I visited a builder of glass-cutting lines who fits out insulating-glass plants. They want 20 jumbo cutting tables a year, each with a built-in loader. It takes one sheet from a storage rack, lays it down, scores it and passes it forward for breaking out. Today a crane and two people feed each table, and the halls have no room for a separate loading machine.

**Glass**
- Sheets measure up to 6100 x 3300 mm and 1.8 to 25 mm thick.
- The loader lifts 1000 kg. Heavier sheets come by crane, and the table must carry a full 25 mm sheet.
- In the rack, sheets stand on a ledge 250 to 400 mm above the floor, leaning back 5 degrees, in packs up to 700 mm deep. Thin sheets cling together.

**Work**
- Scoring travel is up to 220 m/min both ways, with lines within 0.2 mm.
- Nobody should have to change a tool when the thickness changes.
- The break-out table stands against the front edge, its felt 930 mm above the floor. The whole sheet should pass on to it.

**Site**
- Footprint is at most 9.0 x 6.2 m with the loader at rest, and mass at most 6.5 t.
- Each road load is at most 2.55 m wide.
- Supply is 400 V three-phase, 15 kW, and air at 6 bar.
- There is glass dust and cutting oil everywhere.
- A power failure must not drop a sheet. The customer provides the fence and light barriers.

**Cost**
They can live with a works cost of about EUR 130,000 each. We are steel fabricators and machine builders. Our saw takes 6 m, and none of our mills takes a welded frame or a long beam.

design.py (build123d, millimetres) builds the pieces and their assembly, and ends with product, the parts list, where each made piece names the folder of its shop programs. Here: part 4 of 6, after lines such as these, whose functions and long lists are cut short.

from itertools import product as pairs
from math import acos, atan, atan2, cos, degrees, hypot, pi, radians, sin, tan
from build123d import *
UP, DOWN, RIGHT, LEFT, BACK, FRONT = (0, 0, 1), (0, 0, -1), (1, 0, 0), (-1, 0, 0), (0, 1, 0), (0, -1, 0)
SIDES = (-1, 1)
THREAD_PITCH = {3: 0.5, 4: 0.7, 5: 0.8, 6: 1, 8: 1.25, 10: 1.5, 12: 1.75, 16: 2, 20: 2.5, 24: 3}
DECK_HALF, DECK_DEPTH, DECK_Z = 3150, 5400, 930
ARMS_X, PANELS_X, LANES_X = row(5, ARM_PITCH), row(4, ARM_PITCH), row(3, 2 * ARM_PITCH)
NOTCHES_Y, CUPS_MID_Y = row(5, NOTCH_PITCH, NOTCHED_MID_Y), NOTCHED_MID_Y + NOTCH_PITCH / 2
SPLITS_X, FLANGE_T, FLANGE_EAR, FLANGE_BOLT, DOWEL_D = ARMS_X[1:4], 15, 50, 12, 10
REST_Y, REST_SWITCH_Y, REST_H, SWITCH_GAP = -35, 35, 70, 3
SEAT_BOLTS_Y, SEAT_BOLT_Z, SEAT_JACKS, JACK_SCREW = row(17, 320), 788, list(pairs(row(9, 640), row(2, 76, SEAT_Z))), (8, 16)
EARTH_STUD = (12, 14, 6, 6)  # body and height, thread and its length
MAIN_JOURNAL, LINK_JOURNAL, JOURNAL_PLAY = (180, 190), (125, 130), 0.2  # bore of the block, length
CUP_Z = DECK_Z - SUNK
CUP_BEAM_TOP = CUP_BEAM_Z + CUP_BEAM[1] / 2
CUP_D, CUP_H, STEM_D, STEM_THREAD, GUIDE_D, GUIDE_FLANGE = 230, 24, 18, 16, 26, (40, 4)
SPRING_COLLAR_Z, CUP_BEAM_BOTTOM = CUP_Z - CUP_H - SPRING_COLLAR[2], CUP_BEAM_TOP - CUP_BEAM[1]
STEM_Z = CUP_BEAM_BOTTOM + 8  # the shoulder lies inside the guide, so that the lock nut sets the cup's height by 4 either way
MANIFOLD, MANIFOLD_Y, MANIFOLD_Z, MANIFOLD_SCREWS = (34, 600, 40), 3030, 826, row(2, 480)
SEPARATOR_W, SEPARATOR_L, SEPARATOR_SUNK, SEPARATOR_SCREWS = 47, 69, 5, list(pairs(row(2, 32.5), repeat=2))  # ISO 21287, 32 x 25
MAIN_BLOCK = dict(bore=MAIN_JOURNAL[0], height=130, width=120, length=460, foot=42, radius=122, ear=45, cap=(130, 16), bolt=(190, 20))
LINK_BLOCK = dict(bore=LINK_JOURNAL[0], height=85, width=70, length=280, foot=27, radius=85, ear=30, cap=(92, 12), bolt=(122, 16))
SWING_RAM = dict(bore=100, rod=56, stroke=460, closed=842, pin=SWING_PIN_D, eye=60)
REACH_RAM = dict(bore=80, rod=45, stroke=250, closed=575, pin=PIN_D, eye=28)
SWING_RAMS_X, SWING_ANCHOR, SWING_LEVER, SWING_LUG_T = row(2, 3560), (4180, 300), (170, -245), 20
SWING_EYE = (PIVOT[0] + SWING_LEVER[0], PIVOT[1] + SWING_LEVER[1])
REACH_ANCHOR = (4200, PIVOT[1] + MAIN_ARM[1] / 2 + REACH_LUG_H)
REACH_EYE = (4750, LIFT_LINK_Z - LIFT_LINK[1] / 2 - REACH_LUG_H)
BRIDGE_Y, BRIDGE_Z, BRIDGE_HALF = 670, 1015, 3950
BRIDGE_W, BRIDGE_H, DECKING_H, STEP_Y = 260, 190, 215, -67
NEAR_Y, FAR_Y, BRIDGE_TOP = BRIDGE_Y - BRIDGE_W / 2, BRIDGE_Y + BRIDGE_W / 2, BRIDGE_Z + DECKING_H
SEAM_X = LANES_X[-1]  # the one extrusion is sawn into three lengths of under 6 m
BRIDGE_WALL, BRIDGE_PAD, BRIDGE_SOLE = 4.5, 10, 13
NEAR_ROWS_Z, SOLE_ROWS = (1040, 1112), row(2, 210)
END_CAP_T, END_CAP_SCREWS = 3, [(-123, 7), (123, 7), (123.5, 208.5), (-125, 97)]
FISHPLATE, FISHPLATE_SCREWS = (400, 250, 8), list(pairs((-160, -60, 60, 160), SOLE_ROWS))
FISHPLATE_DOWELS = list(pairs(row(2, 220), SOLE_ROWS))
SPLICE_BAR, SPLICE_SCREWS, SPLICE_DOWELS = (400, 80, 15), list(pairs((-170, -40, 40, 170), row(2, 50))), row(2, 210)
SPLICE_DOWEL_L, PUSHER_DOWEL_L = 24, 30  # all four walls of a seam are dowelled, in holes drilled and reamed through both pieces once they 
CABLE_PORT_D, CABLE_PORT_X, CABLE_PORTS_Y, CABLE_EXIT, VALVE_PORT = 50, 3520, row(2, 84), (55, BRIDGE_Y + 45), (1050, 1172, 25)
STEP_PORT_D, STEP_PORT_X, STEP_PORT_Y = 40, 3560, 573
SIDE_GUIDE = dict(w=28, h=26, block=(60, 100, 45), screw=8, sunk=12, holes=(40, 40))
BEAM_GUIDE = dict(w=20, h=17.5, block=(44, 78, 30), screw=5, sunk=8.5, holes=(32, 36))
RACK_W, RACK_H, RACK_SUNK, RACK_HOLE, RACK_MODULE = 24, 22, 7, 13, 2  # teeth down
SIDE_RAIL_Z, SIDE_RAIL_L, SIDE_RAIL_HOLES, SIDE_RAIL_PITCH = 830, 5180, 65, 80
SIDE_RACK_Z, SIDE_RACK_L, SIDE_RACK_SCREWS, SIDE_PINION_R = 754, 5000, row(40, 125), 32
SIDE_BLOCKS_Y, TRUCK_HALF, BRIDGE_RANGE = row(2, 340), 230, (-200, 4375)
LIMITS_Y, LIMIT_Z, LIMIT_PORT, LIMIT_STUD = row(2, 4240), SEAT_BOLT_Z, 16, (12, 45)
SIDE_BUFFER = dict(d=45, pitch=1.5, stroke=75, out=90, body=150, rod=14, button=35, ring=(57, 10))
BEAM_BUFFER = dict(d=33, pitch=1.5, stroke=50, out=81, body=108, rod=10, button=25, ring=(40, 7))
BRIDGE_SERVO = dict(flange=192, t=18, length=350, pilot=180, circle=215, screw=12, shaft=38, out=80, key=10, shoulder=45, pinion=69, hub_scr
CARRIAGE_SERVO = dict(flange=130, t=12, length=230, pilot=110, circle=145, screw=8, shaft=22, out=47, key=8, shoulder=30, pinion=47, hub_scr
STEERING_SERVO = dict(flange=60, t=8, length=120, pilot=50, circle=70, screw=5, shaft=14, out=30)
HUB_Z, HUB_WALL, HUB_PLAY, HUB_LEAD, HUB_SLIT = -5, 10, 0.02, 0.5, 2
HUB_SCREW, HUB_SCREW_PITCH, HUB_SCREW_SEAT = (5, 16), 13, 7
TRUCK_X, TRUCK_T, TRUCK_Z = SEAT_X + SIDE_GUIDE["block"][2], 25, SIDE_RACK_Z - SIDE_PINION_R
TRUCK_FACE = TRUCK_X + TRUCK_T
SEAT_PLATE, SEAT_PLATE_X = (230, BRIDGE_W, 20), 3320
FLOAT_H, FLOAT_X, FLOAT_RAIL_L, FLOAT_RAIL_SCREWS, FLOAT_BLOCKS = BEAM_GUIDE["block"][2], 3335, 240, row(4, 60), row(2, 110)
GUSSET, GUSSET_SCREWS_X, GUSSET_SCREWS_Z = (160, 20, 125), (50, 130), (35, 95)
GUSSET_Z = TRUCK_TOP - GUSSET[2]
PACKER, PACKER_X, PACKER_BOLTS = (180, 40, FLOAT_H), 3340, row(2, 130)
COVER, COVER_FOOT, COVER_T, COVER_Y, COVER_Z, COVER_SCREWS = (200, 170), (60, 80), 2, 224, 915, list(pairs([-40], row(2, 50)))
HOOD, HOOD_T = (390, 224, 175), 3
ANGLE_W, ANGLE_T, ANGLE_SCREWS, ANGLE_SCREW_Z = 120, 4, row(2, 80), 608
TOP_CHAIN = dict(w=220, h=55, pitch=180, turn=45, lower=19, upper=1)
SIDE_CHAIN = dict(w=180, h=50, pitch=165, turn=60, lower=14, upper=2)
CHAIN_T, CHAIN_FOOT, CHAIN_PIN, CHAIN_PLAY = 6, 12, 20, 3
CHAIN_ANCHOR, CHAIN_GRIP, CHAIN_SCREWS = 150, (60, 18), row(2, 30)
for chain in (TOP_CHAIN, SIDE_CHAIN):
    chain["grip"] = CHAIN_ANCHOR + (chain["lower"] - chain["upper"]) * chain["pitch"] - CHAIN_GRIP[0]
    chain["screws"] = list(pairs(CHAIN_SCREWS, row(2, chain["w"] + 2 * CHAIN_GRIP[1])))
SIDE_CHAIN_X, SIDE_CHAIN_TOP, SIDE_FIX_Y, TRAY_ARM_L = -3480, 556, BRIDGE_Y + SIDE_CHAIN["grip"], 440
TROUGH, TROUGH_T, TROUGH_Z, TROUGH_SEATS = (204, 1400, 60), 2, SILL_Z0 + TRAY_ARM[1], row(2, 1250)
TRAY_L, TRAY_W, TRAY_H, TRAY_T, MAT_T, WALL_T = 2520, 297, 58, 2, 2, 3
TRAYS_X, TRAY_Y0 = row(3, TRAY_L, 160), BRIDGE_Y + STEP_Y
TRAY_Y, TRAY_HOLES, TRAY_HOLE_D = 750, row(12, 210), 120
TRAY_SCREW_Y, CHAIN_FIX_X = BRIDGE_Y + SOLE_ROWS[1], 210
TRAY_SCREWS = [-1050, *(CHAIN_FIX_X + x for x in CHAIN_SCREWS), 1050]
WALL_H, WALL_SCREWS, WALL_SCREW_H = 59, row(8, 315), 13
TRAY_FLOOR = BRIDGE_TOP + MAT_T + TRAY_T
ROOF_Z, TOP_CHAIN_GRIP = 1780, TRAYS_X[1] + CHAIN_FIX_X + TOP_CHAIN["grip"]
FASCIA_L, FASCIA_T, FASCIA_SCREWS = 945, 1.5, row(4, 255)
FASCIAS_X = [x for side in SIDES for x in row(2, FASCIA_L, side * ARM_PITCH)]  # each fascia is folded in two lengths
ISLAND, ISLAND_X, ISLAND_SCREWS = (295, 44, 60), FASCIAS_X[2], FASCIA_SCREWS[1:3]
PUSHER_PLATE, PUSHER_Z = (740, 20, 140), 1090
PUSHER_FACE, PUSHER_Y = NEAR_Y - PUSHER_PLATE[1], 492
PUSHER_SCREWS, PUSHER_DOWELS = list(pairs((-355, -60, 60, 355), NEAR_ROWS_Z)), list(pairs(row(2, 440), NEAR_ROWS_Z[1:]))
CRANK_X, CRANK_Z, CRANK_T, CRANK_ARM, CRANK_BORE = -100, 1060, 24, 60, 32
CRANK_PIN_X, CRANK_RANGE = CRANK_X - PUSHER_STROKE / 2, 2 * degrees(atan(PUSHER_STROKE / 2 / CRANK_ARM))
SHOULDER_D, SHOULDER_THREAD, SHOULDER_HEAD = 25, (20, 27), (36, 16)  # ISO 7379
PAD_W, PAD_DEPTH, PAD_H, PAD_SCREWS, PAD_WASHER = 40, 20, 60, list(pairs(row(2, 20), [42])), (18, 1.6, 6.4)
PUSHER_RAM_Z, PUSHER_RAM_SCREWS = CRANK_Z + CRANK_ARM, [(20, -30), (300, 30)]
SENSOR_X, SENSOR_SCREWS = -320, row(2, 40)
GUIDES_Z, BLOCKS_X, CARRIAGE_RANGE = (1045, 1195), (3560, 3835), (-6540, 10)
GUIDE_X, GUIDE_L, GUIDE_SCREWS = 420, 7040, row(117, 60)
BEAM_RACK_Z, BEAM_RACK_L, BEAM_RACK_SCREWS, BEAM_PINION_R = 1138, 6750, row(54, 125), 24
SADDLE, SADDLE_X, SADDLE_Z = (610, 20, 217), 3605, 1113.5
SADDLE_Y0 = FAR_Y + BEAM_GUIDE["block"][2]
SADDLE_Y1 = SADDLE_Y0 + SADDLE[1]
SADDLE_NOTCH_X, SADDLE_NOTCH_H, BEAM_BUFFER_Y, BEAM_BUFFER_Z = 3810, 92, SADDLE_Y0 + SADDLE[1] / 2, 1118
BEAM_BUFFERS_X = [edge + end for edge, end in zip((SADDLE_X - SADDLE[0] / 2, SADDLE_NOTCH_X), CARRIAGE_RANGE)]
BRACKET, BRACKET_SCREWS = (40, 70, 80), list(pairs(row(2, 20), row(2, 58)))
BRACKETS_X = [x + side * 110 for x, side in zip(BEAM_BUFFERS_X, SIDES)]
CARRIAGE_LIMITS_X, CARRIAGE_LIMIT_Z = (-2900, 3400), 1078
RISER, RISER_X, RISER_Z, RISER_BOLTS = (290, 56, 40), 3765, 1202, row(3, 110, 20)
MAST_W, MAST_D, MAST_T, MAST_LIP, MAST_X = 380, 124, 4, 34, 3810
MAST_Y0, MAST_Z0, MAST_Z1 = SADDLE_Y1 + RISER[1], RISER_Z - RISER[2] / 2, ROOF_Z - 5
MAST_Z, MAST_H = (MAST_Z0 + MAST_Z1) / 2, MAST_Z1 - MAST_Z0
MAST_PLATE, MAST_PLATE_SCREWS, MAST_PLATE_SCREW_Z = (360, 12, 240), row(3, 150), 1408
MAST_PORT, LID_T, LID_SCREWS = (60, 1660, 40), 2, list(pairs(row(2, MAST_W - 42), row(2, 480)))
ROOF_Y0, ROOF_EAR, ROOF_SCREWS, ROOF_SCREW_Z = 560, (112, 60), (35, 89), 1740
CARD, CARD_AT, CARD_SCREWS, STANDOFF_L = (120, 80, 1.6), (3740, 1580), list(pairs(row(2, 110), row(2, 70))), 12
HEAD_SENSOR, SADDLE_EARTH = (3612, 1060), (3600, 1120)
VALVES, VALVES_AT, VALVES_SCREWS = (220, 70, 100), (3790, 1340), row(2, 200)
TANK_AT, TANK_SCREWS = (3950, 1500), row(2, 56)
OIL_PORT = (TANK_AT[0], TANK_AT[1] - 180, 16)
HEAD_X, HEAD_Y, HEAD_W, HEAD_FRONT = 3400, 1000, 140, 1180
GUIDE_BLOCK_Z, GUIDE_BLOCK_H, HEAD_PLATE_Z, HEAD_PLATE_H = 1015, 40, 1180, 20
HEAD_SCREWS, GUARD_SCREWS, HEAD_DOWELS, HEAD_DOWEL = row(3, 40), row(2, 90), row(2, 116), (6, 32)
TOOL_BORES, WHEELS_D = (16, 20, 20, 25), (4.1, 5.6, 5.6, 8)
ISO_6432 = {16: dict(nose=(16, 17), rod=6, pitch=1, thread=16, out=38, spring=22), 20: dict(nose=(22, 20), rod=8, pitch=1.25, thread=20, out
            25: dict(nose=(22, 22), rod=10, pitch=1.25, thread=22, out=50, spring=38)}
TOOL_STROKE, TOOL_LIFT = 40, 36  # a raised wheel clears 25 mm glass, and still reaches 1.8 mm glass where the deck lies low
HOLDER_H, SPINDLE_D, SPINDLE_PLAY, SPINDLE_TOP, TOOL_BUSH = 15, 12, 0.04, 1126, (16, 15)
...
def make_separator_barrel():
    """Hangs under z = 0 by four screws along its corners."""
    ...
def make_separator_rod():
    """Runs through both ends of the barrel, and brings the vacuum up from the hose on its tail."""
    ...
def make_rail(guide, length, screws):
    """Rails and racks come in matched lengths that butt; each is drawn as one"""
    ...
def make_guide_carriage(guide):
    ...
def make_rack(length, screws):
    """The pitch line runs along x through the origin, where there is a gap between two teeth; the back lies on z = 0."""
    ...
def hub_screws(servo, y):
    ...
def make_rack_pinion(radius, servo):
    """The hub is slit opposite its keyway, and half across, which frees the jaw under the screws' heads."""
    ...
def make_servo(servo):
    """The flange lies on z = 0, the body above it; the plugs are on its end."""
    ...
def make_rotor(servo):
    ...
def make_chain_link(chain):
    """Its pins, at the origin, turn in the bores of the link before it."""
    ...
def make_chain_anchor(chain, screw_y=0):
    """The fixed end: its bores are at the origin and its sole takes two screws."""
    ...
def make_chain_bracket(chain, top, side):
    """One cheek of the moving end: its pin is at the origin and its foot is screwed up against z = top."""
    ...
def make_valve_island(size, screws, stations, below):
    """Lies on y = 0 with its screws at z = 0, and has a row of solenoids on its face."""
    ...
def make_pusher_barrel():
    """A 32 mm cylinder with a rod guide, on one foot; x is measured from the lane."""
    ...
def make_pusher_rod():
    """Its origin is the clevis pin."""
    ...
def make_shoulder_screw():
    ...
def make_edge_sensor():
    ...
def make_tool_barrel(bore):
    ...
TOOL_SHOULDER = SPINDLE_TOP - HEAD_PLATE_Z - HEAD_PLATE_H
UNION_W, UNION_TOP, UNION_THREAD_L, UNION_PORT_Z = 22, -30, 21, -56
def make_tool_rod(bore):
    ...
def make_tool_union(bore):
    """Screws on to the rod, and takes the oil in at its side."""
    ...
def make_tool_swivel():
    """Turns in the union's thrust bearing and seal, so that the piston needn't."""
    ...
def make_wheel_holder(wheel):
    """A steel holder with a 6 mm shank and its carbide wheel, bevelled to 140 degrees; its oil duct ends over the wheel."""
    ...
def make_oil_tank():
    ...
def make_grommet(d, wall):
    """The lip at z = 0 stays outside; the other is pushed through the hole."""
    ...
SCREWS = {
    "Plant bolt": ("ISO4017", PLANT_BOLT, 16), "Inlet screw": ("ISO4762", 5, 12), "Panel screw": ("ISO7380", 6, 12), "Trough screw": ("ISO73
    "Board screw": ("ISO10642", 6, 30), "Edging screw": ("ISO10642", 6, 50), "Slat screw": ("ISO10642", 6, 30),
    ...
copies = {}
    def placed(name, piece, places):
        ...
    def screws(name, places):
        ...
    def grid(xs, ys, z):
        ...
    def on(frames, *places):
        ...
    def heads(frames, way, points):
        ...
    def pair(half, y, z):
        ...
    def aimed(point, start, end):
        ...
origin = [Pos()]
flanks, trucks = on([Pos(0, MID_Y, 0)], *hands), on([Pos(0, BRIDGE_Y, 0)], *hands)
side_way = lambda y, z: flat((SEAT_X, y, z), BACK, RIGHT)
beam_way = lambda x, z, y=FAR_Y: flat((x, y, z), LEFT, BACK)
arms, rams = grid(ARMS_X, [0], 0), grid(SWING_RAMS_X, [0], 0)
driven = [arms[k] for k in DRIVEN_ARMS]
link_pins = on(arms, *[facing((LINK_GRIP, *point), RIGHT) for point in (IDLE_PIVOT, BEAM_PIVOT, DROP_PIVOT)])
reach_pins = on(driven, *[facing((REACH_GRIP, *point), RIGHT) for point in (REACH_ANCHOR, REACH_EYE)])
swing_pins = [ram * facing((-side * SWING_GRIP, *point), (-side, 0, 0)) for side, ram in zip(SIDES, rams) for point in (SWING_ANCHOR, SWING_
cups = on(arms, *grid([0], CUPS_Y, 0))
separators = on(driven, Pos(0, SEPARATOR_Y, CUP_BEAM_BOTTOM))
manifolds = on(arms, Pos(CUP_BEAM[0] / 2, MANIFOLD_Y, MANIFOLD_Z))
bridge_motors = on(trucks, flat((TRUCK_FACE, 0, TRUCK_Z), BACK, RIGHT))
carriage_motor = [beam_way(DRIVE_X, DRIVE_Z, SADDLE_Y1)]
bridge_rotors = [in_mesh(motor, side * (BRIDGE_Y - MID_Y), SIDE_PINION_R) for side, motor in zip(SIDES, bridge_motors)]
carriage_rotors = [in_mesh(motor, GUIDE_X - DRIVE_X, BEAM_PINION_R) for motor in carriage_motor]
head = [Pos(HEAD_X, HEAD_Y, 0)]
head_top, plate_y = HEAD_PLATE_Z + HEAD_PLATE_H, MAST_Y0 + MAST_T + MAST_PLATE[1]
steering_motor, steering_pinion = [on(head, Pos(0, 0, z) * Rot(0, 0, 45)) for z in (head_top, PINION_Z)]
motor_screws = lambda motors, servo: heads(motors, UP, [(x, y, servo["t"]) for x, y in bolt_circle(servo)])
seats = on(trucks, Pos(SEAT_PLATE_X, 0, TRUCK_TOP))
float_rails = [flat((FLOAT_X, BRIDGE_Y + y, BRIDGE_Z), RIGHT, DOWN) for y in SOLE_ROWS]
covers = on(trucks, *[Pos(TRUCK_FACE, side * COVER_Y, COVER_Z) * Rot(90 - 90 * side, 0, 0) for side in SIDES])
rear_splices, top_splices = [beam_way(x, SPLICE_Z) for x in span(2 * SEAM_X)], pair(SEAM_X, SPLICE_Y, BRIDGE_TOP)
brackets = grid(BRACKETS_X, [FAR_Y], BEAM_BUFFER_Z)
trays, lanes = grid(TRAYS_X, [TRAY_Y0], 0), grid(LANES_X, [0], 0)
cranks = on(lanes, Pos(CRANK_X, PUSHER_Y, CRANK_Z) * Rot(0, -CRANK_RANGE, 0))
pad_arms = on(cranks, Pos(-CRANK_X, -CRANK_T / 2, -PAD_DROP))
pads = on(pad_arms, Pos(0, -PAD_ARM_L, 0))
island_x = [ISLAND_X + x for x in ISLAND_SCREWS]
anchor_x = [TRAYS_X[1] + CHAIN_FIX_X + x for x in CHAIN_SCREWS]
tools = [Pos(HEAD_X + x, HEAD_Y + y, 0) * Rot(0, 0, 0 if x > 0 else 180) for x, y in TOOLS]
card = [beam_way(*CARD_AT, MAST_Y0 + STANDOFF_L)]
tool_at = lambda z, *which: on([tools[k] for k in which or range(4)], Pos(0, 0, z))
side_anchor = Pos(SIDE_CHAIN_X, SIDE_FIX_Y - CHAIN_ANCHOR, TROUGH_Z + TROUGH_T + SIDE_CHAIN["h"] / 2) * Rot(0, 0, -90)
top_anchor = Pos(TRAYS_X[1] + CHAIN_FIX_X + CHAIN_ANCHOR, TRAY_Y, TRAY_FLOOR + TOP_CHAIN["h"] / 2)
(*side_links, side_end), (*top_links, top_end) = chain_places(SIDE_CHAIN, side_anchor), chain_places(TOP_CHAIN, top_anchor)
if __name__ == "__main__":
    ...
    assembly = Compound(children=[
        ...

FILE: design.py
        *placed("Swing rod", make_ram_rod(SWING_RAM), on(rams, aimed(SWING_EYE, SWING_ANCHOR, SWING_EYE))),  # Swing rod
        *placed("Reach barrel", make_ram_barrel(REACH_RAM), on(driven, aimed(REACH_ANCHOR, REACH_ANCHOR, REACH_EYE))),  # Reach barrel
        *placed("Reach rod", make_ram_rod(REACH_RAM), on(driven, aimed(REACH_EYE, REACH_ANCHOR, REACH_EYE))),  # Reach rod
        *placed("Cup guide", make_cup_guide(), on(cups, Pos(0, 0, CUP_BEAM_TOP))),  # Cup guide
        *placed("Cup spring", make_cup_spring(), on(cups, Pos(0, 0, CUP_BEAM_TOP + GUIDE_FLANGE[1]))),  # Cup spring
        *placed("Cup stem", make_cup_stem(), on(cups, Pos(0, 0, STEM_Z))),  # Cup stem
        *placed("Spring collar", make_spring_collar(), on(cups, Pos(0, 0, SPRING_COLLAR_Z))),  # Spring collar
        *placed("Suction cup", make_cup(CUP_D, CUP_H, STEM_THREAD, CUP_THREAD_L), on(cups, Pos(0, 0, CUP_Z - CUP_H))),  # Suction cup
        *placed("Stem nut", make_nut(STEM_THREAD, 24, 14.8, 4.8), heads(cups, DOWN, [(0, 0, CUP_BEAM_BOTTOM)])),  # Stem nut
        *placed("Manifold", make_manifold(), manifolds),  # Manifold
        *screws("Manifold screw", heads(manifolds, RIGHT, [(MANIFOLD[0] - 7, y, 0) for y in MANIFOLD_SCREWS])),  # Manifold screw
        *placed("Separator barrel", make_separator_barrel(), separators),  # Separator barrel
        *placed("Separator rod", make_separator_rod(), separators),  # Separator rod
        *placed("Separator cup", make_cup(*SEPARATOR_CUP, SEPARATOR_STUD[0], SEPARATOR_STUD[1] + 2), on(separators, Pos(0, 0, SEPARATOR_ROD))),  # Separator cup
        *screws("Separator screw", heads(separators, DOWN, [(x, y, SEPARATOR_SUNK - SEPARATOR_L) for x, y in SEPARATOR_SCREWS])),  # Separator screw
        *placed("Glass feeler", make_studded(18, 50, 8, 8, (10, 20)), on(driven, Pos(0, CUPS_MID_Y, CUP_BEAM_TOP))),  # Glass feeler

        *placed("Side block", make_guide_carriage(SIDE_GUIDE), [truck * side_way(side * y, SIDE_RAIL_Z) for side, truck in zip(SIDES, trucks) for y in SIDE_BLOCKS_Y]),  # Side block
        *placed("Truck plate", make_truck_plate(), on(trucks, Pos(TRUCK_X, 0, TRUCK_Z))),  # Truck plate
        *screws("Side block screw", heads(trucks, RIGHT, [(TRUCK_FACE, y, TRUCK_Z + z) for y, z in TRUCK_BLOCK_SCREWS])),  # Side block screw
        *placed("Gusset", make_gusset(), on(trucks, Pos(TRUCK_FACE, 0, GUSSET_Z))),  # Gusset
        *screws("Gusset screw", heads(trucks, LEFT, [(TRUCK_X, 0, GUSSET_Z + z) for z in GUSSET_SCREWS_Z])),  # Gusset screw
        *placed("Beam seat", make_beam_seat(), seats[:1]),  # Beam seat
        *placed("Floating seat", make_floating_seat(), seats[1:]),  # Floating seat
        *screws("Seat screw", heads(seats, UP, [(x, y, SEAT_PLATE[2] - 9) for x, y in SEAT_PLATE_SCREWS])),  # Seat screw
        *placed("Beam washer", make_round(16, 1.6, 8.4), heads(seats[:1], DOWN, [(x, y, 0) for x, y in SEAT_PLATE_BOLTS])),  # Beam washer
        *screws("Beam bolt", heads(seats[:1], DOWN, [(x, y, -1.6) for x, y in SEAT_PLATE_BOLTS])),  # Beam bolt
        *placed("Packer", make_packer(), on(trucks[:1], *grid([PACKER_X], SOLE_ROWS, BRIDGE_Z - FLOAT_H))),  # Packer
        *placed("Float guide", make_rail(BEAM_GUIDE, FLOAT_RAIL_L, FLOAT_RAIL_SCREWS), float_rails),  # Float guide
        *screws("Float rail screw", on(float_rails, *grid(FLOAT_RAIL_SCREWS, [0], BEAM_GUIDE["h"] - BEAM_GUIDE["sunk"]))),  # Float rail screw

        *placed("Float block", make_guide_carriage(BEAM_GUIDE), on(float_rails, *grid(FLOAT_BLOCKS, [0], 0))),  # Float block
        *screws("Float block screw", heads(seats[1:], DOWN, [(x, y, 0) for x, y in FLOAT_BLOCK_SCREWS])),  # Float block screw
        *placed("Truck cover", make_truck_cover(), covers),  # Truck cover
        *screws("Cover screw", heads(covers, RIGHT, [(COVER_T, y, z) for y, z in COVER_SCREWS])),  # Cover screw
        *placed("Motor hood", make_motor_hood(), on(trucks, Pos(TRUCK_FACE, 0, GUSSET_Z))),  # Motor hood
        *screws("Hood screw", heads(trucks, DOWN, [(TRUCK_FACE + x, 0, GUSSET_Z - HOOD_T) for x in GUSSET_SCREWS_X])),  # Hood screw
        *placed("Bridge motor", make_servo(BRIDGE_SERVO), bridge_motors),  # Bridge motor
        *placed("Bridge rotor", make_rotor(BRIDGE_SERVO), bridge_rotors),  # Bridge rotor
        *placed("Side pinion", make_rack_pinion(SIDE_PINION_R, BRIDGE_SERVO), bridge_rotors),  # Side pinion
        *screws("Side hub screw", heads(bridge_rotors, BACK, hub_screws(BRIDGE_SERVO, HUB_SCREW_SEAT))),  # Side hub screw
        *screws("Bridge motor screw", motor_screws(bridge_motors, BRIDGE_SERVO)),  # Bridge motor screw
        *placed("Chain angle", make_chain_angle(), [Pos(-TRUCK_FACE, BRIDGE_Y, SIDE_CHAIN_TOP)]),  # Chain angle
        *screws("Angle screw", heads(trucks[:1], RIGHT, [(TRUCK_FACE + ANGLE_T, y, ANGLE_SCREW_Z) for y in ANGLE_SCREWS])),  # Angle screw
        *placed("Bridge middle", make_bridge_middle(), [Pos(0, BRIDGE_Y, BRIDGE_Z)]),  # Bridge middle
        *placed("Left bridge end", make_bridge_end(-1), [Pos(-(SEAM_X + BRIDGE_HALF) / 2, BRIDGE_Y, BRIDGE_Z)]),  # Left bridge end
        *placed("Right bridge end", make_bridge_end(1), [Pos((SEAM_X + BRIDGE_HALF) / 2, BRIDGE_Y, BRIDGE_Z)]),  # Right bridge end
        *placed("Fishplate", make_fishplate(), pair(SEAM_X, BRIDGE_Y, BRIDGE_Z)),  # Fishplate
        *screws("Fishplate screw", heads(pair(SEAM_X, BRIDGE_Y, BRIDGE_Z), DOWN, [(x, y, -FISHPLATE[2]) for x, y in FISHPLATE_SCREWS])),  # Fishplate screw
        *placed("Splice bar", make_splice_bar(), on(rear_splices, Pos(0, 0, -BRIDGE_PAD)) + on(top_splices, Pos(0, 0, -BRIDGE_WALL))),  # Splice bar
        *screws("Splice screw", on(rear_splices + top_splices, *[Pos(x, y, 0) for x, y in SPLICE_SCREWS])),  # Splice screw
        *placed("Splice dowel", make_dowel(DOWEL_D, SPLICE_DOWEL_L), on(rear_splices + top_splices, *grid(SPLICE_DOWELS, [0], -SPLICE_DOWEL_L)) + heads(pair(SEAM_X, BRIDGE_Y, BRIDGE_Z), DOWN, [(x, y, SPLICE_DOWEL_L - FISHPLATE[2]) for x, y in FISHPLATE_DOWELS])),  # Splice dowel
        *placed("Bridge cap", make_bridge_cap(), pair(BRIDGE_HALF + END_CAP_T / 2, BRIDGE_Y, BRIDGE_Z)),  # Bridge cap
        *screws("Cap screw", [facing((side * (BRIDGE_HALF + END_CAP_T), BRIDGE_Y + y, BRIDGE_Z + z), (side, 0, 0)) for side in SIDES for y, z in END_CAP_SCREWS]),  # Cap screw
        *placed("Port grommet", make_grommet(CABLE_PORT_D, BRIDGE_WALL), grid(span(2 * CABLE_PORT_X), [BRIDGE_Y + y for y in CABLE_PORTS_Y], BRIDGE_Z)),  # Port grommet
        *placed("Step grommet", make_grommet(STEP_PORT_D, BRIDGE_WALL), heads(pair(STEP_PORT_X, STEP_PORT_Y, BRIDGE_Z), DOWN, [(0, 0, BRIDGE_H)])),  # Step grommet
        *placed("Valve grommet", make_grommet(VALVE_PORT[2], BRIDGE_WALL), [facing((VALVE_PORT[0], NEAR_Y, VALVE_PORT[1]), BACK)]),  # Valve grommet
        *placed("Tray mat", make_tray_mat(), [trays[1] * Pos(0, 0, BRIDGE_TOP)]),  # Tray mat
        *placed("Chain tray", make_chain_tray(), on(trays, Pos(0, 0, BRIDGE_TOP + MAT_T))),  # Chain tray
        *screws("Tray screw", grid([at + x for at in TRAYS_X for x in TRAY_SCREWS if at + x not in anchor_x], [TRAY_SCREW_Y], TRAY_FLOOR)),  # Tray screw
        *placed("Tray wall", make_tray_wall(), on(trays, Pos(0, 0, BRIDGE_Z + BRIDGE_H))),  # Tray wall
        *screws("Wall screw", heads(trays, FRONT, [(x, -WALL_T, BRIDGE_Z + BRIDGE_H + WALL_SCREW_H) for x in WALL_SCREWS])),  # Wall screw
        *placed("Fascia", make_fascia(), grid(FASCIAS_X, [NEAR_Y], NEAR_ROWS_Z[1])),  # Fascia
        *screws("Fascia screw", heads(origin, FRONT, [(at + x, NEAR_Y - FASCIA_T, NEAR_ROWS_Z[1]) for at in FASCIAS_X for x in FASCIA_SCREWS if at + x not in island_x])),  # Fascia screw
        *placed("Valve island", make_valve_island(ISLAND, ISLAND_SCREWS, 3, 12), [Pos(ISLAND_X, NEAR_Y - FASCIA_T, NEAR_ROWS_Z[1])]),  # Valve island
        *screws("Island screw", heads(origin, FRONT, [(x, NEAR_Y - FASCIA_T - 8, NEAR_ROWS_Z[1]) for x in island_x])),  # Island screw
        *placed("Beam guide", make_rail(BEAM_GUIDE, GUIDE_L, GUIDE_SCREWS), [beam_way(GUIDE_X, z) for z in GUIDES_Z]),  # Beam guide
        *screws("Beam rail screw", heads(origin, BACK, [(GUIDE_X + x, FAR_Y + BEAM_GUIDE["h"] - BEAM_GUIDE["sunk"], z) for z in GUIDES_Z for x in GUIDE_SCREWS])),  # Beam rail screw
        *placed("Beam rack", make_rack(BEAM_RACK_L, BEAM_RACK_SCREWS), [beam_way(GUIDE_X, BEAM_RACK_Z)]),  # Beam rack
        *screws("Beam rack screw", heads(origin, BACK, [(GUIDE_X + x, FAR_Y + RACK_W - RACK_SUNK, BEAM_RACK_Z + RACK_HOLE) for x in BEAM_RACK_SCREWS])),  # Beam rack screw
        *placed("Buffer bracket", make_buffer_bracket(), brackets),  # Buffer bracket
        *screws("Bracket screw", heads(brackets, BACK, [(x, BRACKET[1], z) for x, z in BRACKET_SCREWS])),  # Bracket screw
        *placed("Beam buffer", make_shock_absorber(BEAM_BUFFER), [facing((x, BEAM_BUFFER_Y, BEAM_BUFFER_Z), (side, 0, 0)) for x, side in zip(BEAM_BUFFERS_X, SIDES)]),  # Beam buffer
        *placed("Beam buffer ring", make_round(*BEAM_BUFFER["ring"], BEAM_BUFFER["d"]), on(grid(BRACKETS_X, [BEAM_BUFFER_Y], BEAM_BUFFER_Z), *[facing((side * BRACKET[0] / 2, 0, 0), (side, 0, 0)) for side in SIDES])),  # Beam buffer ring
        *placed("Carriage switch", make_studded(18, SADDLE_Y0 - FAR_Y - SWITCH_GAP, 12, 16), [beam_way(x, CARRIAGE_LIMIT_Z) for x in CARRIAGE_LIMITS_X]),  # Carriage switch

        *placed("Pusher plate", make_pusher_plate(), on(lanes, Pos(0, NEAR_Y, PUSHER_Z))),  # Pusher plate
        *screws("Pusher plate screw", heads(lanes, FRONT, [(x, PUSHER_FACE + 6.5, z) for x, z in PUSHER_SCREWS])),  # Pusher plate screw
        *placed("Pusher dowel", make_dowel(DOWEL_D, PUSHER_DOWEL_L), heads(lanes, FRONT, [(x, PUSHER_FACE + PUSHER_DOWEL_L, z) for x, z in PUSHER_DOWELS])),  # Pusher dowel
        *placed("Crank", make_crank(), cranks),  # Crank
        *placed("Crank bush", make_crank_bush(), heads(cranks, BACK, [(0, CRANK_T / 2, 0)])),  # Crank bush
        *placed("Pad arm", make_pad_arm(), pad_arms),  # Pad arm
        *screws("Pad arm screw", heads(pad_arms, BACK, [(x, CRANK_T, z) for x, z in PAD_SCREWS])),  # Pad arm screw
        *placed("Pusher pad", make_pusher_pad(), pads),  # Pusher pad
        *placed("Pad washer", make_round(*PAD_WASHER), heads(pads, FRONT, [(x, -PAD_DEPTH, z) for x, z in PAD_SCREWS])),  # Pad washer
        *screws("Pad screw", heads(pads, FRONT, [(x, -PAD_DEPTH - PAD_WASHER[1], z) for x, z in PAD_SCREWS])),  # Pad screw
        *placed("Shoulder screw", make_shoulder_screw(), heads(lanes, FRONT, [(CRANK_X, PUSHER_FACE, CRANK_Z)])),  # Shoulder screw
        *placed("Pusher barrel", make_pusher_barrel(), on(lanes, Pos(0, PUSHER_Y, PUSHER_RAM_Z))),  # Pusher barrel
        *placed("Pusher rod", make_pusher_rod(), on(lanes, Pos(CRANK_PIN_X, PUSHER_Y, PUSHER_RAM_Z))),  # Pusher rod
        *placed("Edge sensor", make_edge_sensor(), on(lanes, Pos(SENSOR_X, PUSHER_FACE, PUSHER_Z))),  # Edge sensor
        *screws("Pusher fitting screw", heads(lanes, FRONT, [(x, PUSHER_FACE - 3, PUSHER_RAM_Z + z) for x, z in PUSHER_RAM_SCREWS] + [(SENSOR_X + x, PUSHER_FACE - 4, PUSHER_Z) for x in SENSOR_SCREWS])),  # Pusher fitting screw

        *placed("Beam block", make_guide_carriage(BEAM_GUIDE), [beam_way(x, z) for z in GUIDES_Z for x in BLOCKS_X]),  # Beam block
        *placed("Saddle", make_saddle(), [Pos(SADDLE_X, SADDLE_Y0, SADDLE_Z)]),  # Saddle
        *screws("Saddle screw", heads(origin, BACK, [(x, SADDLE_Y1 - 6, z) for x, z in SADDLE_BLOCK_SCREWS])),  # Saddle screw
        *placed("Carriage motor", make_servo(CARRIAGE_SERVO), carriage_motor),  # Carriage motor
        *placed("Carriage rotor", make_rotor(CARRIAGE_SERVO), carriage_rotors),  # Carriage rotor
        *placed("Beam pinion", make_rack_pinion(BEAM_PINION_R, CARRIAGE_SERVO), carriage_rotors),  # Beam pinion
        *screws("Beam hub screw", heads(carriage_rotors, BACK, hub_screws(CARRIAGE_SERVO, HUB_SCREW_SEAT))),  # Beam hub screw
        *screws("Carriage motor screw", motor_screws(carriage_motor, CARRIAGE_SERVO)),  # Carriage motor screw
        *placed("Riser", make_riser(), [Pos(RISER_X, SADDLE_Y1 + RISER[1] / 2, RISER_Z)]),  # Riser
        *placed("Mast", make_mast(), [Pos(MAST_X, MAST_Y0, MAST_Z)]),  # Mast
        *placed("Mast plate", make_mast_plate(), [Pos(MAST_X, MAST_Y0 + MAST_T, MAST_Z0)]),  # Mast plate
        *screws("Mast plate screw", heads(origin, FRONT, [(MAST_X + x, MAST_Y0, MAST_PLATE_SCREW_Z) for x in MAST_PLATE_SCREWS])),  # Mast plate screw
        *screws("Mast bolt", heads(origin, BACK, [(RISER_X + x, plate_y, RISER_Z) for x in RISER_BOLTS])),  # Mast bolt
        *placed("Mast lid", make_mast_lid(), [Pos(MAST_X, MAST_Y0 + MAST_D, MAST_Z)]),  # Mast lid
        *screws("Lid screw", heads(origin, BACK, [(MAST_X + x, MAST_Y0 + MAST_D + LID_T, MAST_Z + z) for x, z in LID_SCREWS])),  # Lid screw
        *placed("Roof", make_roof(), [Pos(MAST_X, MAST_Y0, ROOF_Z)]),  # Roof
        *screws("Roof screw", [facing((MAST_X + side * (MAST_W / 2 + MAST_T), MAST_Y0 + y, ROOF_SCREW_Z), (side, 0, 0)) for side in SIDES for y in ROOF_SCREWS]),  # Roof screw
        *placed("Grommet", make_grommet(MAST_PORT[2], MAST_T), [facing((MAST_X - MAST_W / 2, MAST_Y0 + MAST_PORT[0], MAST_PORT[1]), RIGHT)]),  # Grommet
        *placed("Oil grommet", make_grommet(OIL_PORT[2], MAST_T), [facing((OIL_PORT[0], MAST_Y0, OIL_PORT[1]), BACK)]),  # Oil grommet
        *placed("Standoff", make_round(4.2, STANDOFF_L, 3), on(card, *[Pos(x, y, -STANDOFF_L) for x, y in CARD_SCREWS])),  # Standoff
        *placed("Remote card", make_remote_card(), card),  # Remote card
        *screws("Card screw", on(card, *[Pos(x, y, CARD[2]) for x, y in CARD_SCREWS])),  # Card screw
        *placed("Valve terminal", make_valve_island(VALVES, VALVES_SCREWS, 9, VALVES[2] / 2), [Pos(VALVES_AT[0], plate_y, VALVES_AT[1]) * Rot(0, 0, 180)]),  # Valve terminal
        *screws("Terminal screw", heads(origin, BACK, [(VALVES_AT[0] + x, plate_y + 8, VALVES_AT[1]) for x in VALVES_SCREWS])),  # Terminal screw
        *placed("Oil tank", make_oil_tank(), [Pos(TANK_AT[0], MAST_Y0, TANK_AT[1])]),  # Oil tank
        *screws("Tank screw", heads(origin, FRONT, [(TANK_AT[0] + x, MAST_Y0 - 4, TANK_AT[1]) for x in TANK_SCREWS])),  # Tank screw
        *placed("Head sensor", make_edge_sensor(), [Pos(HEAD_SENSOR[0], SADDLE_Y1, HEAD_SENSOR[1]) * Rot(0, 0, 180)]),  # Head sensor
        *screws("Sensor screw", heads(origin, BACK, [(HEAD_SENSOR[0] + x, SADDLE_Y1 + 4, HEAD_SENSOR[1]) for x in SENSOR_SCREWS])),  # Sensor screw
        *placed("Guide block", make_guide_block(), on(head, Pos(0, 0, GUIDE_BLOCK_Z))),  # Guide block
        *placed("Head plate", make_head_plate(), on(head, Pos(0, 0, HEAD_PLATE_Z))),  # Head plate
        *screws("Head screw", heads(origin, FRONT, [(HEAD_X + x, SADDLE_Y0, z) for z in HEAD_ROWS_Z for x in HEAD_SCREWS])),  # Head screw
        *placed("Head dowel", make_dowel(*HEAD_DOWEL), heads(origin, FRONT, [(HEAD_X + x, SADDLE_Y0 + HEAD_DOWEL[1], z) for z in HEAD_ROWS_Z for x in HEAD_DOWELS])),  # Head dowel
        *placed("Head guard", make_head_guard(), [Pos(GUARD_X0, HEAD_FRONT, GUARD_Z)]),  # Head guard
        *screws("Guard screw", heads(origin, BACK, [(HEAD_X + x, HEAD_FRONT + GUARD_T, z) for z in HEAD_ROWS_Z for x in GUARD_SCREWS])),  # Guard screw
        *placed("Tool bush", make_tool_bush(), heads(tools, DOWN, [(0, 0, GUIDE_BLOCK_Z + TOOL_BUSH[1])]) + tool_at(GUIDE_BLOCK_Z + GUIDE_BLOCK_H - TOOL_BUSH[1])),  # Tool bush
        *placed("Oil fitting", make_studded(9, 16, 5, 6, bore=2.5), heads(tools, RIGHT, [(UNION_W / 2, 0, head_top + UNION_PORT_Z)])),  # Oil fitting
        *placed("Steering motor", make_servo(STEERING_SERVO), steering_motor),  # Steering motor
        *placed("Steering rotor", make_rotor(STEERING_SERVO), steering_motor),  # Steering rotor
        *screws("Steering motor screw", motor_screws(steering_motor, STEERING_SERVO)),  # Steering motor screw
        *placed("Steering pinion", make_steering_pinion(), steering_pinion),  # Steering pinion
        *placed("Pinion set screw", make_set_screw(5, 6), heads(steering_pinion, RIGHT, [(STEERING_SERVO["shaft"] / 2 - 1 + 6, 0, PINION_SET_Z)])),  # Pinion set screw
        *placed("Spindle", make_spindle(), tool_at(SPINDLE_Z)),  # Spindle
        *placed("Steering gear", make_steering_gear(), tool_at(GEAR_Z)),  # Steering gear
        *placed("Gear pin", make_round(3, GEAR_HUB[0]), heads(tools, RIGHT, [(-GEAR_HUB[0] / 2, 0, GEAR_PIN_Z)])),  # Gear pin
        *placed("Holder set screw", make_set_screw(4, 5), heads(tools, RIGHT, [(HOLDER_FLAT + 5, 0, SPINDLE_Z + HOLDER_SHANK[1] / 2)])),  # Holder set screw
        *placed("Fine wheel", make_wheel_holder(WHEELS_D[0]), tool_at(SPINDLE_Z, 0)),  # Fine wheel
        *placed("Medium wheel", make_wheel_holder(WHEELS_D[1]), tool_at(SPINDLE_Z, 1, 2)),  # Medium wheel
        *placed("Coarse wheel", make_wheel_holder(WHEELS_D[3]), tool_at(SPINDLE_Z, 3)),  # Coarse wheel
        *placed("Fine barrel", make_tool_barrel(TOOL_BORES[0]), tool_at(head_top, 0)),  # Fine barrel
        *placed("Medium barrel", make_tool_barrel(TOOL_BORES[1]), tool_at(head_top, 1, 2)),  # Medium barrel
        *placed("Coarse barrel", make_tool_barrel(TOOL_BORES[3]), tool_at(head_top, 3)),  # Coarse barrel
        *placed("Fine rod", make_tool_rod(TOOL_BORES[0]), tool_at(head_top, 0)),  # Fine rod
        *placed("Medium rod", make_tool_rod(TOOL_BORES[1]), tool_at(head_top, 1, 2)),  # Medium rod
        *placed("Coarse rod", make_tool_rod(TOOL_BORES[3]), tool_at(head_top, 3)),  # Coarse rod
        *placed("Fine union", make_tool_union(TOOL_BORES[0]), tool_at(head_top, 0)),  # Fine union
        *placed("Medium union", make_tool_union(TOOL_BORES[1]), tool_at(head_top, 1, 2)),  # Medium union
        *placed("Coarse union", make_tool_union(TOOL_BORES[3]), tool_at(head_top, 3)),  # Coarse union
        *placed("Fine swivel", make_tool_swivel(), tool_at(head_top, 0)),  # Fine swivel
        *placed("Medium swivel", make_tool_swivel(), tool_at(head_top, 1, 2)),  # Medium swivel
        *placed("Coarse swivel", make_tool_swivel(), tool_at(head_top, 3)),  # Coarse swivel
        *placed("Draw barrel", make_tool_barrel(DRAW_BORE), on(head, Pos(0, DRAW_Y, head_top))),  # Draw barrel
        *placed("Draw rod", make_tool_rod(DRAW_BORE), on(head, Pos(0, DRAW_Y, head_top))),  # Draw rod
        *placed("Draw finger", make_draw_finger(), on(head, Pos(0, DRAW_Y, DECK_Z + TOOL_LIFT))),  # Draw finger
        *placed("Draw nut", make_nut(ISO_6432[DRAW_BORE]["rod"], 13, 6.8), on(head, Pos(0, DRAW_Y, DECK_Z + TOOL_LIFT + DRAW_L))),  # Draw nut

        *placed("Side chain anchor", make_chain_anchor(SIDE_CHAIN), [side_anchor]),  # Side chain anchor
        *placed("Side chain link", make_chain_link(SIDE_CHAIN), side_links),  # Side chain link
        *placed("Side chain left cheek", make_chain_bracket(SIDE_CHAIN, SIDE_CHAIN_TOP - side_end.position.Z, -1), [side_end]),  # Side chain left cheek
        *placed("Side chain right cheek", make_chain_bracket(SIDE_CHAIN, SIDE_CHAIN_TOP - side_end.position.Z, 1), [side_end]),  # Side chain right cheek
        *placed("Top chain anchor", make_chain_anchor(TOP_CHAIN, TRAY_SCREW_Y - TRAY_Y), [top_anchor]),  # Top chain anchor
        *placed("Top chain link", make_chain_link(TOP_CHAIN), top_links),  # Top chain link
        *placed("Top chain left cheek", make_chain_bracket(TOP_CHAIN, ROOF_Z - top_end.position.Z, -1), [top_end]),  # Top chain left cheek
        *placed("Top chain right cheek", make_chain_bracket(TOP_CHAIN, ROOF_Z - top_end.position.Z, 1), [top_end]),  # Top chain right cheek
        *screws("Chain anchor screw", grid([SIDE_CHAIN_X], [SIDE_FIX_Y + y for y in CHAIN_SCREWS], TROUGH_Z + TROUGH_T + CHAIN_T) + grid(anchor_x, [TRAY_SCREW_Y], TRAY_FLOOR + CHAIN_T)),  # Chain anchor screw
        *screws("Chain grip screw", [Pos(SIDE_CHAIN_X + x, BRIDGE_Y + y, SIDE_CHAIN_TOP + ANGLE_T) for y, x in SIDE_CHAIN["screws"]] + [Pos(TOP_CHAIN_GRIP + x, TRAY_Y + y, ROOF_Z + MAST_T) for x, y in TOP_CHAIN["screws"]]),  # Chain grip screw
    ])

    # ---- Names of copies

    shapes = {name: copy for batch in copies.values() for name, copy in batch.items()}
    boxes = {name: copy.bounding_box(optimal=False) for name, copy in shapes.items()}

    def names(*kinds):
        return [name for kind in kinds for name in copies[kind]]

    def share(k, count, *kinds):
        """The k-th of so many equal shares of each kind."""
        return [name for kind in kinds for at, name in enumerate(copies[kind]) if at * count // len(copies[kind]) == k]

    def joined(how, first, *others):
        """A join wherever a copy of the first kind meets one of the others."""
        meet = lambda a, b: all(a0 < b1 + 0.6 and b0 < a1 + 0.6 for a0, a1, b0, b1 in zip(a.min, a.max, b.min, b.max))
        return [[a, b, how] for a in names(first) for b in names(*others) if meet(boxes[a], boxes[b])]

    def put(batch, way=UP, travel=None):
        """Unless a travel is given, the copies come from a little more than their own depth away."""
        depth = lambda name: sum(size * abs(part) for size, part in zip(boxes[name].size, way))
        return {"put": batch, "from": list(way), "travel": travel or round(max(map(depth, batch)) + 10)}

    def singly(batch, way=UP):
        return [put([name], way) for name in batch]

    def led(batch, *path):
        return {"put": batch, "path": [list(move) for move in path]}

    def outward(batch):
        """Each from its own side of the table."""
        return [put(own, (side, 0, 0)) for side in SIDES if (own := [name for name in batch if shapes[name].position.X * side > 0])]

    def screwed(batch, travel=None):
        """Each along its own axis."""
        ways = {}
        for name in batch:
            ways.setdefault(tuple(round(v, 6) for v in Plane(shapes[name].location).z_dir), []).append(name)
        return [put(own, way, travel) for way, own in ways.items()]

    def group(name, *steps):
        return {"group": name, "steps": list(steps)}

    # ---- Pieces

    def made(material, finish, *kinds, folder=None):
        return {kind: {"folder": folder or kind.lower().replace(" ", "_"), "material": material, "finish": finish} for kind in kinds}

    def thread(d, start, way, length, male=False, pitch=None):
        return {"male": male, "d": d, "pitch": pitch or THREAD_PITCH[d], "from": list(start), "to": [a + length * w for a, w in zip(start, way)]}

    def bought(what, finish, material, grams, *threads):
        return {"bought": what, "finish": finish, "material": material, "grams": grams, **({"threads": list(threads)} if threads else {})}

    stud = lambda d, length: thread(d, (0, 0, 0), DOWN, length, male=True)
    cap_threads = lambda size: [thread(size["cap"][1], (0, side * size["cap"][0], 0), DOWN, 2.5 * size["cap"][1]) for side in SIDES]
    block_threads = lambda guide: [thread(guide["screw"], (x, y, guide["block"][2]), DOWN, 1.6 * guide["screw"]) for x, y in block_holes(guide)]
    hub_threads = lambda servo: [thread(HUB_SCREW[0], point, FRONT, HUB_WALL) for point in hub_screws(servo, -HUB_SLIT / 2)]

    BROWN, ORANGE, BLACK, GREY, PALE = "#b4482a paint", "#d0401c paint", "black paint", "#3a3c3e paint", "#c4c8cb paint"
    S235, S355, SHEET, ALLOY, BRIGHT = "mild steel S235", "structural steel S355", "steel DC01", "aluminium 6061-T6", "aluminium"
    SILLS, CROSS_BEAMS, TIES, LEGS = ["Front sill", "Outer front sill", "Sill", "Outer sill"], ["Cross beam", "Outer cross beam"], ["Tie", "Short tie"], ["Front leg", "Leg"]
    HEADERS, SIDE_BEAMS = ["Left outer header", "Left inner header", "Right inner header", "Right outer header"], ["Left side beam", "Right side beam"]
    FLANGES, LENGTHS = ["Sill flange", "Cross beam flange", "Header flange", "Tie flange"], ["Bridge middle", "Left bridge end", "Right bridge end"]
    FRAME = [*SILLS, *CROSS_BEAMS, *TIES, *LEGS, *HEADERS, *SIDE_BEAMS, *FLANGES, "Side rail", "Bearer", "Post", "Cross head", "Joist", "Outrigger", "Seam strip", "Chamber end",
             "Joist cap", "Main block pad", "Main chock", "Anchor lug", "Tray arm", "Inlet plate", "Foot plate"]
    ARMS = ["Torque tube", "Torque tube cap", "Main journal", "Collar", "Arm cheek", "Swing lever", "Main arm", "Main arm cap", "Arm fork", "Link block pad", "Link chock", "Rest post", "Rest plate"]
    LINKS = ["Link shaft", "Link shaft cap", "Link journal", "Link collar", "Link cheek", "Lift link", "Link tip"]
    BOARDS = ["Front board", "Notched board", "Rear board", "Corner board", "Narrow notched board", "Narrow rear board"]
    FELTS = [f"{hand} {kind} felt" for hand in ("Left", "Right") for kind in ("inner", "outer", "narrow")]
    SIDE_GUIDE_SET, BEAM_GUIDE_SET = "profile rail guide size 30, self-lubricating, with wipers", "profile rail guide size 20, self-lubricating, with wipers"
    SIDE_RACK_SET, BEAM_RACK_SET = "rack and pinion set, module 2, 32 teeth, hardened and ground", "rack and pinion set, module 2, 24 teeth, hardened and ground"
    MAIN_BEARING, LINK_BEARING = [f"split plummer block, bore {size[0]}, with self-aligning bronze liner" for size in (MAIN_JOURNAL, LINK_JOURNAL)]
    SWING_CYLINDER = "hydraulic cylinder 100/56 x 460, 210 bar, with load-holding valves and position transducer"
    REACH_CYLINDER = "hydraulic cylinder 80/45 x 250, 210 bar, with load-holding valves and position transducer"
    BRIDGE_MOTOR = "direct-drive servo motor 400 V 5 kW, 40 N m, 150 N m peak, front bearing for 6 kN radial, with absolute encoder and 24 V brake"
    CARRIAGE_MOTOR = "direct-drive servo motor 400 V 2 kW, 9.5 N m, 28.6 N m peak, front bearing for 1.5 kN radial, with absolute encoder and 24 V brake"
    STEERING_MOTOR = "servo motor 230 V 400 W, 1.27 N m, 3.8 N m peak, with absolute encoder"

    SEPARATOR = "compact air cylinder ISO 21287, 32 x 25, double-acting, with long hollow through rod, 6 bar"
    PUSHER = "guided air cylinder 32 x 25, double-acting, with adjustable clevis, 6 bar"
    TOOL_SIZES = {"Fine": 0, "Medium": 1, "Coarse": 3}

    pieces = {
        **made(S235, BROWN, *FRAME), **made(S355, BROWN, "Runner", "Side beam cap"), **made(SHEET, BROWN, "Chamber floor", "Panel"), **made(S235, "steel", "Guide seat", "Datum strip"),
        **made(S355, ORANGE, *ARMS, *LINKS, "Reach lug", "Idle link", "Idle link cap", "Cup beam", "Drop lug"),
        **made(S355, ORANGE, "Lift link cap", "Cup beam cap", "Tip cap", folder="tube_cap"), **made(S355, ORANGE, "Idle eye", "Beam eye", folder="link_eye"),
        **made("phosphor bronze", "bronze", "Idle bush", "Beam bush", folder="eye_bush"), **made("phosphor bronze", "bronze", "Cup guide", "Crank bush", "Tool bush"),
        **made("alloy steel 42CrMo4", "steel", "Link pin", "Reach pin", "Swing pin"),
        **made(S235, "zinc steel", "Link pin washer", "Reach pin washer", folder="pin_washer"), **made(S235, "zinc steel", "Swing pin washer", "Spring collar"),
        **made("stainless steel 304", "stainless steel", "Cup stem"), **made("stainless steel 420", "stainless steel", "Spindle"),
        **made("stainless steel 303", "stainless steel", "Steering pinion"), **made("brass C360", "brass", "Steering gear"),
        **made("spring steel", "steel", "Cup spring"), **made("acetal (POM)", "#f08a1c plastic", "Pusher pad", "Draw finger"),
        **made("plywood", "#4a3526 paint", *BOARDS), **made("felt", "#2c2d30 felt", *FELTS), **made("beech", "beech", "Lane strip", "Left front edging", "Right front edging", "Side edging", "Slat"),
        **made("foam", "black rubber", "Fan gasket"), **made("rubber", "black rubber", "Tray mat"),
        **made(SHEET, BLACK, "Trough", "Fascia", "Truck cover"), **made(S235, BLACK, "Motor hood", "Chain angle"),
        **made("aluminium 6063-T6", BRIGHT, *LENGTHS),
        **made(ALLOY, BRIGHT, "Truck plate", "Gusset", "Beam seat", "Floating seat", "Packer", "Splice bar", "Buffer bracket", "Pusher plate", "Crank", "Pad arm", "Saddle", "Riser", "Guide block", "Head plate"),
        **made("aluminium 5052-H32", BRIGHT, "Bridge cap", "Fishplate", "Mast plate"), **made("aluminium 5052-H32", GREY, "Chain tray", "Mast", "Mast lid"),
        **made("aluminium 5052-H32", BLACK, "Tray wall"), **made("aluminium 5052-H32", PALE, "Roof", "Head guard"),
        **made("FR4", "green", "Remote card"),
        **{kind: {"bought": f"{standard} M{d}x{length}"} for kind, (standard, d, length) in SCREWS.items()},
        "Foot nut": {"bought": "ISO4032 M24"}, "Flange nut": {"bought": f"ISO4032 M{FLANGE_BOLT}"}, "Draw nut": {"bought": "ISO4032 M8"}, "Stem nut": {"bought": "ISO7040 M16"}, "Standoff": {"bought": "STANDOFF M3x12"}, "Beam washer": {"bought": "ISO7089 M8"},
        "Gear pin": {"bought": "ISO2338 3x24"}, "Pinion set screw": {"bought": "ISO4026 M5x6"}, "Holder set screw": {"bought": "ISO4026 M4x5"},
        "Jack screw": {"bought": "ISO4026 M{}x{}".format(*JACK_SCREW)}, "Head dowel": {"bought": "ISO2338 {}x{}".format(*HEAD_DOWEL)},
        **{f"{kind} dowel": {"bought": f"ISO2338 {DOWEL_D}x{length}"} for kind, length in (("Flange", 2 * FLANGE_T), ("Splice", SPLICE_DOWEL_L), ("Pusher", PUSHER_DOWEL_L))},
        "Seat grout": bought("epoxy chocking compound, poured", "#55595c plastic", "resin", 3700),
        "Link adjuster": bought("turnbuckle DIN 1479 M24, left and right hand, with weld ends and two lock nuts", "steel", S355, 1450),
        "Foot": bought("levelling foot M24, 120 mm, 40 kN, with non-slip sole", "zinc steel", "steel", 1700, thread(24, (0, 0, FOOT_H), DOWN, 105, male=True)),
        "Fan": bought("centrifugal fan 400 V 1.5 kW, 280 mm water column, with quick shut-off flap", "grey paint", "steel", 34000),
        "Power pack": bought("hydraulic power pack 400 V 7.5 kW, 21 l/min at 180 bar, 40 l tank, two proportional valves, and valves that switch the cylinder lines to four hand-pump ports when the current fails", "#27496d paint", "steel", 130000),
        "Vacuum unit": bought("vacuum pump 400 V 1.1 kW, 40 m3/h, with 28 l tank, filter, non-return valve and vacuum switch", "grey paint", "steel", 62000),
        "Connector": bought("modular heavy-duty connector, coded, in its housing: 12 + PE of 500 V 40 A for power, 100 contacts for control", "grey paint", "aluminium", 600),
        "Servo connector": bought("screened heavy-duty connector for one servo cable, coded: 3 + PE of 690 V 70 A, brake pair, encoder pair in its own screen", "grey paint", "aluminium", 600),
        "Air unit": bought("air inlet G1/2 with filter, regulator, dump valve 24 V and pressure switch", "black plastic", "aluminium", 700),
        "Stop button": bought("emergency stop button, 2 NC 24 V, in its housing", "#d8b010 plastic", "PC", 200),
        "Earth stud": bought("earth stud M6 with toothed washer and nut", "brass", "brass", 12, stud(*EARTH_STUD[2:])),
        **dict.fromkeys(("Idle nipple", "Beam nipple"), bought("grease nipple DIN 71412, M6", "zinc steel", "steel", 4, stud(6, 6))),
        **dict.fromkeys(("Rest buffer", "Link rest"), bought("steel stop 60 x 70 with a 5 mm polyurethane face, M12", "blackened steel", "steel", 1450, stud(12, 14))),
        **dict.fromkeys(("Arm switch", "Link switch"), bought("inductive switch 24 V, 18 mm, range 8 mm, with M12 stud", "stainless steel", "stainless steel", 90, stud(12, 14))),
        "Bridge switch": bought("inductive switch 24 V, 18 mm, range 8 mm on aluminium too, with long M12 stud", "stainless steel", "stainless steel", 80, stud(*LIMIT_STUD)),
        "Carriage switch": bought("short inductive switch 24 V, 18 mm, range 8 mm on aluminium too, with M12 stud", "stainless steel", "stainless steel", 60, stud(12, 16)),
        "Glide pad": bought("nylon glide pad 40 x 3", "#9a9c9e plastic", "PA6", 4),
        "Pad washer": bought("large washer ISO 7093, M6", "zinc steel", "steel", 3),
        "Side guide": bought(SIDE_GUIDE_SET, "steel", "steel", 25000), "Side block": bought(SIDE_GUIDE_SET, "steel", "steel", 950, *block_threads(SIDE_GUIDE)),
        "Beam guide": bought(BEAM_GUIDE_SET, "steel", "steel", 15600), "Float guide": bought(BEAM_GUIDE_SET, "steel", "steel", 530),
        **dict.fromkeys(("Beam block", "Float block"), bought(BEAM_GUIDE_SET, "steel", "steel", 350, *block_threads(BEAM_GUIDE))),
        "Side rack": bought(SIDE_RACK_SET, "blackened steel", "steel", 20500), "Side pinion": bought(SIDE_RACK_SET, "blackened steel", "steel", 790, *hub_threads(BRIDGE_SERVO)),
        "Beam rack": bought(BEAM_RACK_SET, "blackened steel", "steel", 27700), "Beam pinion": bought(BEAM_RACK_SET, "blackened steel", "steel", 375, *hub_threads(CARRIAGE_SERVO)),
        "Main block base": bought(MAIN_BEARING + ": base", GREY, "cast iron", 28000, *cap_threads(MAIN_BLOCK)), "Main block cap": bought(MAIN_BEARING + ": cap", GREY, "cast iron", 11000),
        "Link block base": bought(LINK_BEARING + ": base", GREY, "cast iron", 8000, *cap_threads(LINK_BLOCK)), "Link block cap": bought(LINK_BEARING + ": cap", GREY, "cast iron", 3600),
        "Swing barrel": bought(SWING_CYLINDER, BLACK, "steel", 30000), "Swing rod": bought(SWING_CYLINDER, "chrome", "steel", 21000),
        "Reach barrel": bought(REACH_CYLINDER, BLACK, "steel", 14000), "Reach rod": bought(REACH_CYLINDER, "chrome", "steel", 7500),
        "Suction cup": bought(f"suction cup {CUP_D} mm, nitrile with a tread for oily sheet, on an aluminium plate, M16", "black rubber", "aluminium", 1300, thread(STEM_THREAD, (0, 0, 0), UP, CUP_THREAD_L)),
        "Separator cup": bought(f"suction cup {SEPARATOR_CUP[0]} mm, nitrile on an aluminium plate, M10 x 1.25", "black rubber", "aluminium", 230, thread(SEPARATOR_STUD[0], (0, 0, 0), UP, SEPARATOR_STUD[1] + 2, pitch=1.25)),
        "Manifold": bought("manifold with a non-return valve at its inlet, five bistable vacuum valves with a flow fuse each, blow-off, one 5/2 air valve and vacuum switch, 24 V 2 W each", BRIGHT, "aluminium", 2100),
        "Separator barrel": bought(SEPARATOR, BRIGHT, "aluminium", 300),
        "Separator rod": bought(SEPARATOR, "chrome", "steel", 210, thread(SEPARATOR_STUD[0], (0, 0, SEPARATOR_ROD), UP, SEPARATOR_STUD[1], male=True, pitch=1.25)),
        "Glass feeler": bought("plunger switch 24 V with plastic tip, M8", "black plastic", "PA6", 60, stud(8, 8)),
        "Bridge motor": bought(BRIDGE_MOTOR, BLACK, "aluminium", 31000), "Bridge rotor": bought(BRIDGE_MOTOR, "steel", "steel", 12500),
        "Carriage motor": bought(CARRIAGE_MOTOR, BLACK, "aluminium", 7200), "Carriage rotor": bought(CARRIAGE_MOTOR, "steel", "steel", 2600),
        "Steering motor": bought(STEERING_MOTOR, BLACK, "aluminium", 900), "Steering rotor": bought(STEERING_MOTOR, "steel", "steel", 350),
        "Valve island": bought("bus valve island, three 5/2 valves 24 V 1 W, pressure regulator, four sensor inputs", "#b9bcbe plastic", "aluminium", 1300),
        "Valve terminal": bought("valve terminal, four 3/2 tool valves with a 0 to 10 V proportional regulator, a 3/2 finger valve, four oil valves and a 1 bar outlet, 24 V 2 W each", "black plastic", "aluminium", 1900),
        "Pusher barrel": bought(PUSHER, BRIGHT, "aluminium", 750), "Pusher rod": bought(PUSHER, "chrome", "steel", 380),
        "Shoulder screw": bought("shoulder screw ISO 7379, 25 x 40, M20, hardened and ground", "blackened steel", "steel", 330, stud(*SHOULDER_THREAD)),
        **dict.fromkeys(("Edge sensor", "Head sensor"), bought("optical glass-edge sensor 24 V", "black plastic", "ABS", 70)),
        "Oil tank": bought("cutting-oil tank 0.3 l for 1 bar, on its bracket", "#3f78b5 plastic", "HDPE", 350),
        "Oil fitting": bought("push-in fitting M5 for 4 mm tube", "brass", "brass", 6, stud(5, 6)),
        **{kind: bought(f"rubber grommet for a {d} mm hole", "black rubber", "rubber", d / 6) for kind, d in (
            ("Grommet", MAST_PORT[2]), ("Oil grommet", OIL_PORT[2]), ("Port grommet", CABLE_PORT_D), ("Valve grommet", VALVE_PORT[2]), ("Switch grommet", LIMIT_PORT),
            ("Button grommet", LIMIT_PORT), ("Step grommet", STEP_PORT_D))},
    }
    for name, chain, end, top, grams in (("Side chain", SIDE_CHAIN, side_end, SIDE_CHAIN_TOP, 400), ("Top chain", TOP_CHAIN, top_end, ROOF_Z, 500)):
        what = f"energy chain {chain['w']} x {chain['h']}, with end brackets and strain-relief combs"
        pieces[f"{name} anchor"] = pieces[f"{name} link"] = bought(what, "black plastic", "PA6-GF30", grams)
        for hand, side in zip(("left", "right"), SIDES):
            holes = [thread(5, (x - CHAIN_GRIP[0], y, top - end.position.Z), DOWN, CHAIN_FOOT) for x, y in chain["screws"] if y * side > 0]
            pieces[f"{name} {hand} cheek"] = bought(what, "black plastic", "PA6-GF30", 60, *holes)
    # At 220 m/min the bridge brings 3.4 kJ to two absorbers, and the carriage 0.35 kJ to one.
    for kind, size, joules, grams, ring_grams in (("Side buffer", SIDE_BUFFER, 2040, 1600, 70), ("Beam buffer", BEAM_BUFFER, 620, 630, 20)):
        screw = f"M{size['d']} x {size['pitch']}"
        pieces[kind] = bought(f"hydraulic safety shock absorber {screw}, stroke {size['stroke']}, {joules} J", "blackened steel", "steel", grams,
                              thread(size["d"], (0, 0, size["out"]), UP, size["body"], male=True, pitch=size["pitch"]))
        pieces[f"{kind} ring"] = bought(f"lock ring {screw}", "blackened steel", "steel", ring_grams, thread(size["d"], (0, 0, 0), UP, size["ring"][1], pitch=size["pitch"]))
    for size, bore in ({size: TOOL_BORES[k] for size, k in TOOL_SIZES.items()} | {"Draw": DRAW_BORE}).items():
        cylinder, iso = f"low-friction air cylinder ISO 6432, {bore} x {TOOL_STROKE}, single-acting, drawn in by its spring, 6 bar", ISO_6432[bore]
        pieces[f"{size} barrel"] = bought(cylinder, "stainless steel", "stainless steel", 7 * bore, thread(iso["nose"][0], (0, 0, 0), DOWN, iso["nose"][1], male=True, pitch=1.5))
        pieces[f"{size} rod"] = bought(cylinder, "chrome", "steel", 7 * iso["rod"], thread(iso["rod"], (0, 0, -iso["out"]), UP, iso["thread"], male=True, pitch=iso["pitch"]))
    for size, k in TOOL_SIZES.items():
        iso = ISO_6432[TOOL_BORES[k]]
        union = f"rotary union with thrust bearing, floating 0.3, M{iso['rod']} x {iso['pitch']} to M8, oil port M5"
        pieces[f"{size} union"] = bought(union, BRIGHT, "aluminium", 50, thread(iso["rod"], (0, 0, UNION_TOP), DOWN, UNION_THREAD_L, pitch=iso["pitch"]), thread(5, (UNION_W / 2, 0, UNION_PORT_Z), LEFT, 7))
        pieces[f"{size} swivel"] = bought(union, "steel", "steel", 14, thread(8, (0, 0, TOOL_SHOULDER), DOWN, 12, male=True))
        pieces[f"{size} wheel"] = bought(f"carbide scoring wheel {WHEELS_D[k]} mm, 140 degrees, in a holder with 6 mm shank and oil duct", "steel", "steel", 8)

    # ---- Bodies and joints

    link_pin = lambda k: share(k, len(link_pins), "Link pin", "Link pin washer", "Link pin screw")
    reach_pin = lambda k: share(k, len(reach_pins), "Reach pin", "Reach pin washer", "Reach pin screw")
    swing_pin = lambda k: share(k, len(swing_pins), "Swing pin", "Swing pin washer", "Swing pin screw")
    ARM_COUNT, CUP_COUNT = len(ARMS_X), len(cups)
    tool_parts = lambda kind: names(*[f"{size} {kind}" for size in TOOL_SIZES])
    TRUCKS = ["Side block", "Truck plate", "Side block screw", "Gusset", "Gusset screw", "Beam seat", "Seat screw", "Beam washer", "Beam bolt", "Motor hood", "Hood screw", "Bridge motor",
              "Bridge motor screw", "Floating seat", "Packer", "Float guide", "Float rail screw", "Float block", "Float block screw", "Truck cover", "Cover screw",
              "Chain angle", "Angle screw", "Side chain left cheek", "Side chain right cheek"]
    BEAM = [*LENGTHS, "Splice bar", "Splice screw", "Splice dowel", "Fishplate", "Fishplate screw", "Bridge cap", "Cap screw", "Tray mat", "Chain tray", "Tray screw", "Tray wall",
            "Wall screw", "Fascia", "Fascia screw", "Valve island", "Island screw", "Beam guide", "Beam rail screw", "Beam rack", "Beam rack screw", "Beam buffer", "Pusher plate",
            "Pusher plate screw", "Shoulder screw", "Pusher barrel", "Edge sensor", "Pusher fitting screw", "Top chain anchor", "Port grommet", "Valve grommet",
            "Step grommet", "Pusher dowel", "Buffer bracket", "Bracket screw", "Beam buffer ring", "Carriage switch"]
    CARRIAGE = ["Beam block", "Saddle", "Saddle screw", "Carriage motor", "Carriage motor screw", "Riser", "Mast", "Mast plate", "Mast plate screw", "Mast bolt", "Mast lid", "Lid screw", "Roof", "Roof screw", "Grommet", "Oil grommet",
                "Standoff", "Remote card", "Card screw", "Valve terminal", "Terminal screw", "Oil tank", "Tank screw", "Guide block", "Head plate", "Head screw", "Head guard",
                "Guard screw", "Head sensor", "Sensor screw", "Tool bush", "Head dowel", "Draw barrel", "Steering motor", "Steering motor screw", "Top chain left cheek", "Top chain right cheek"]
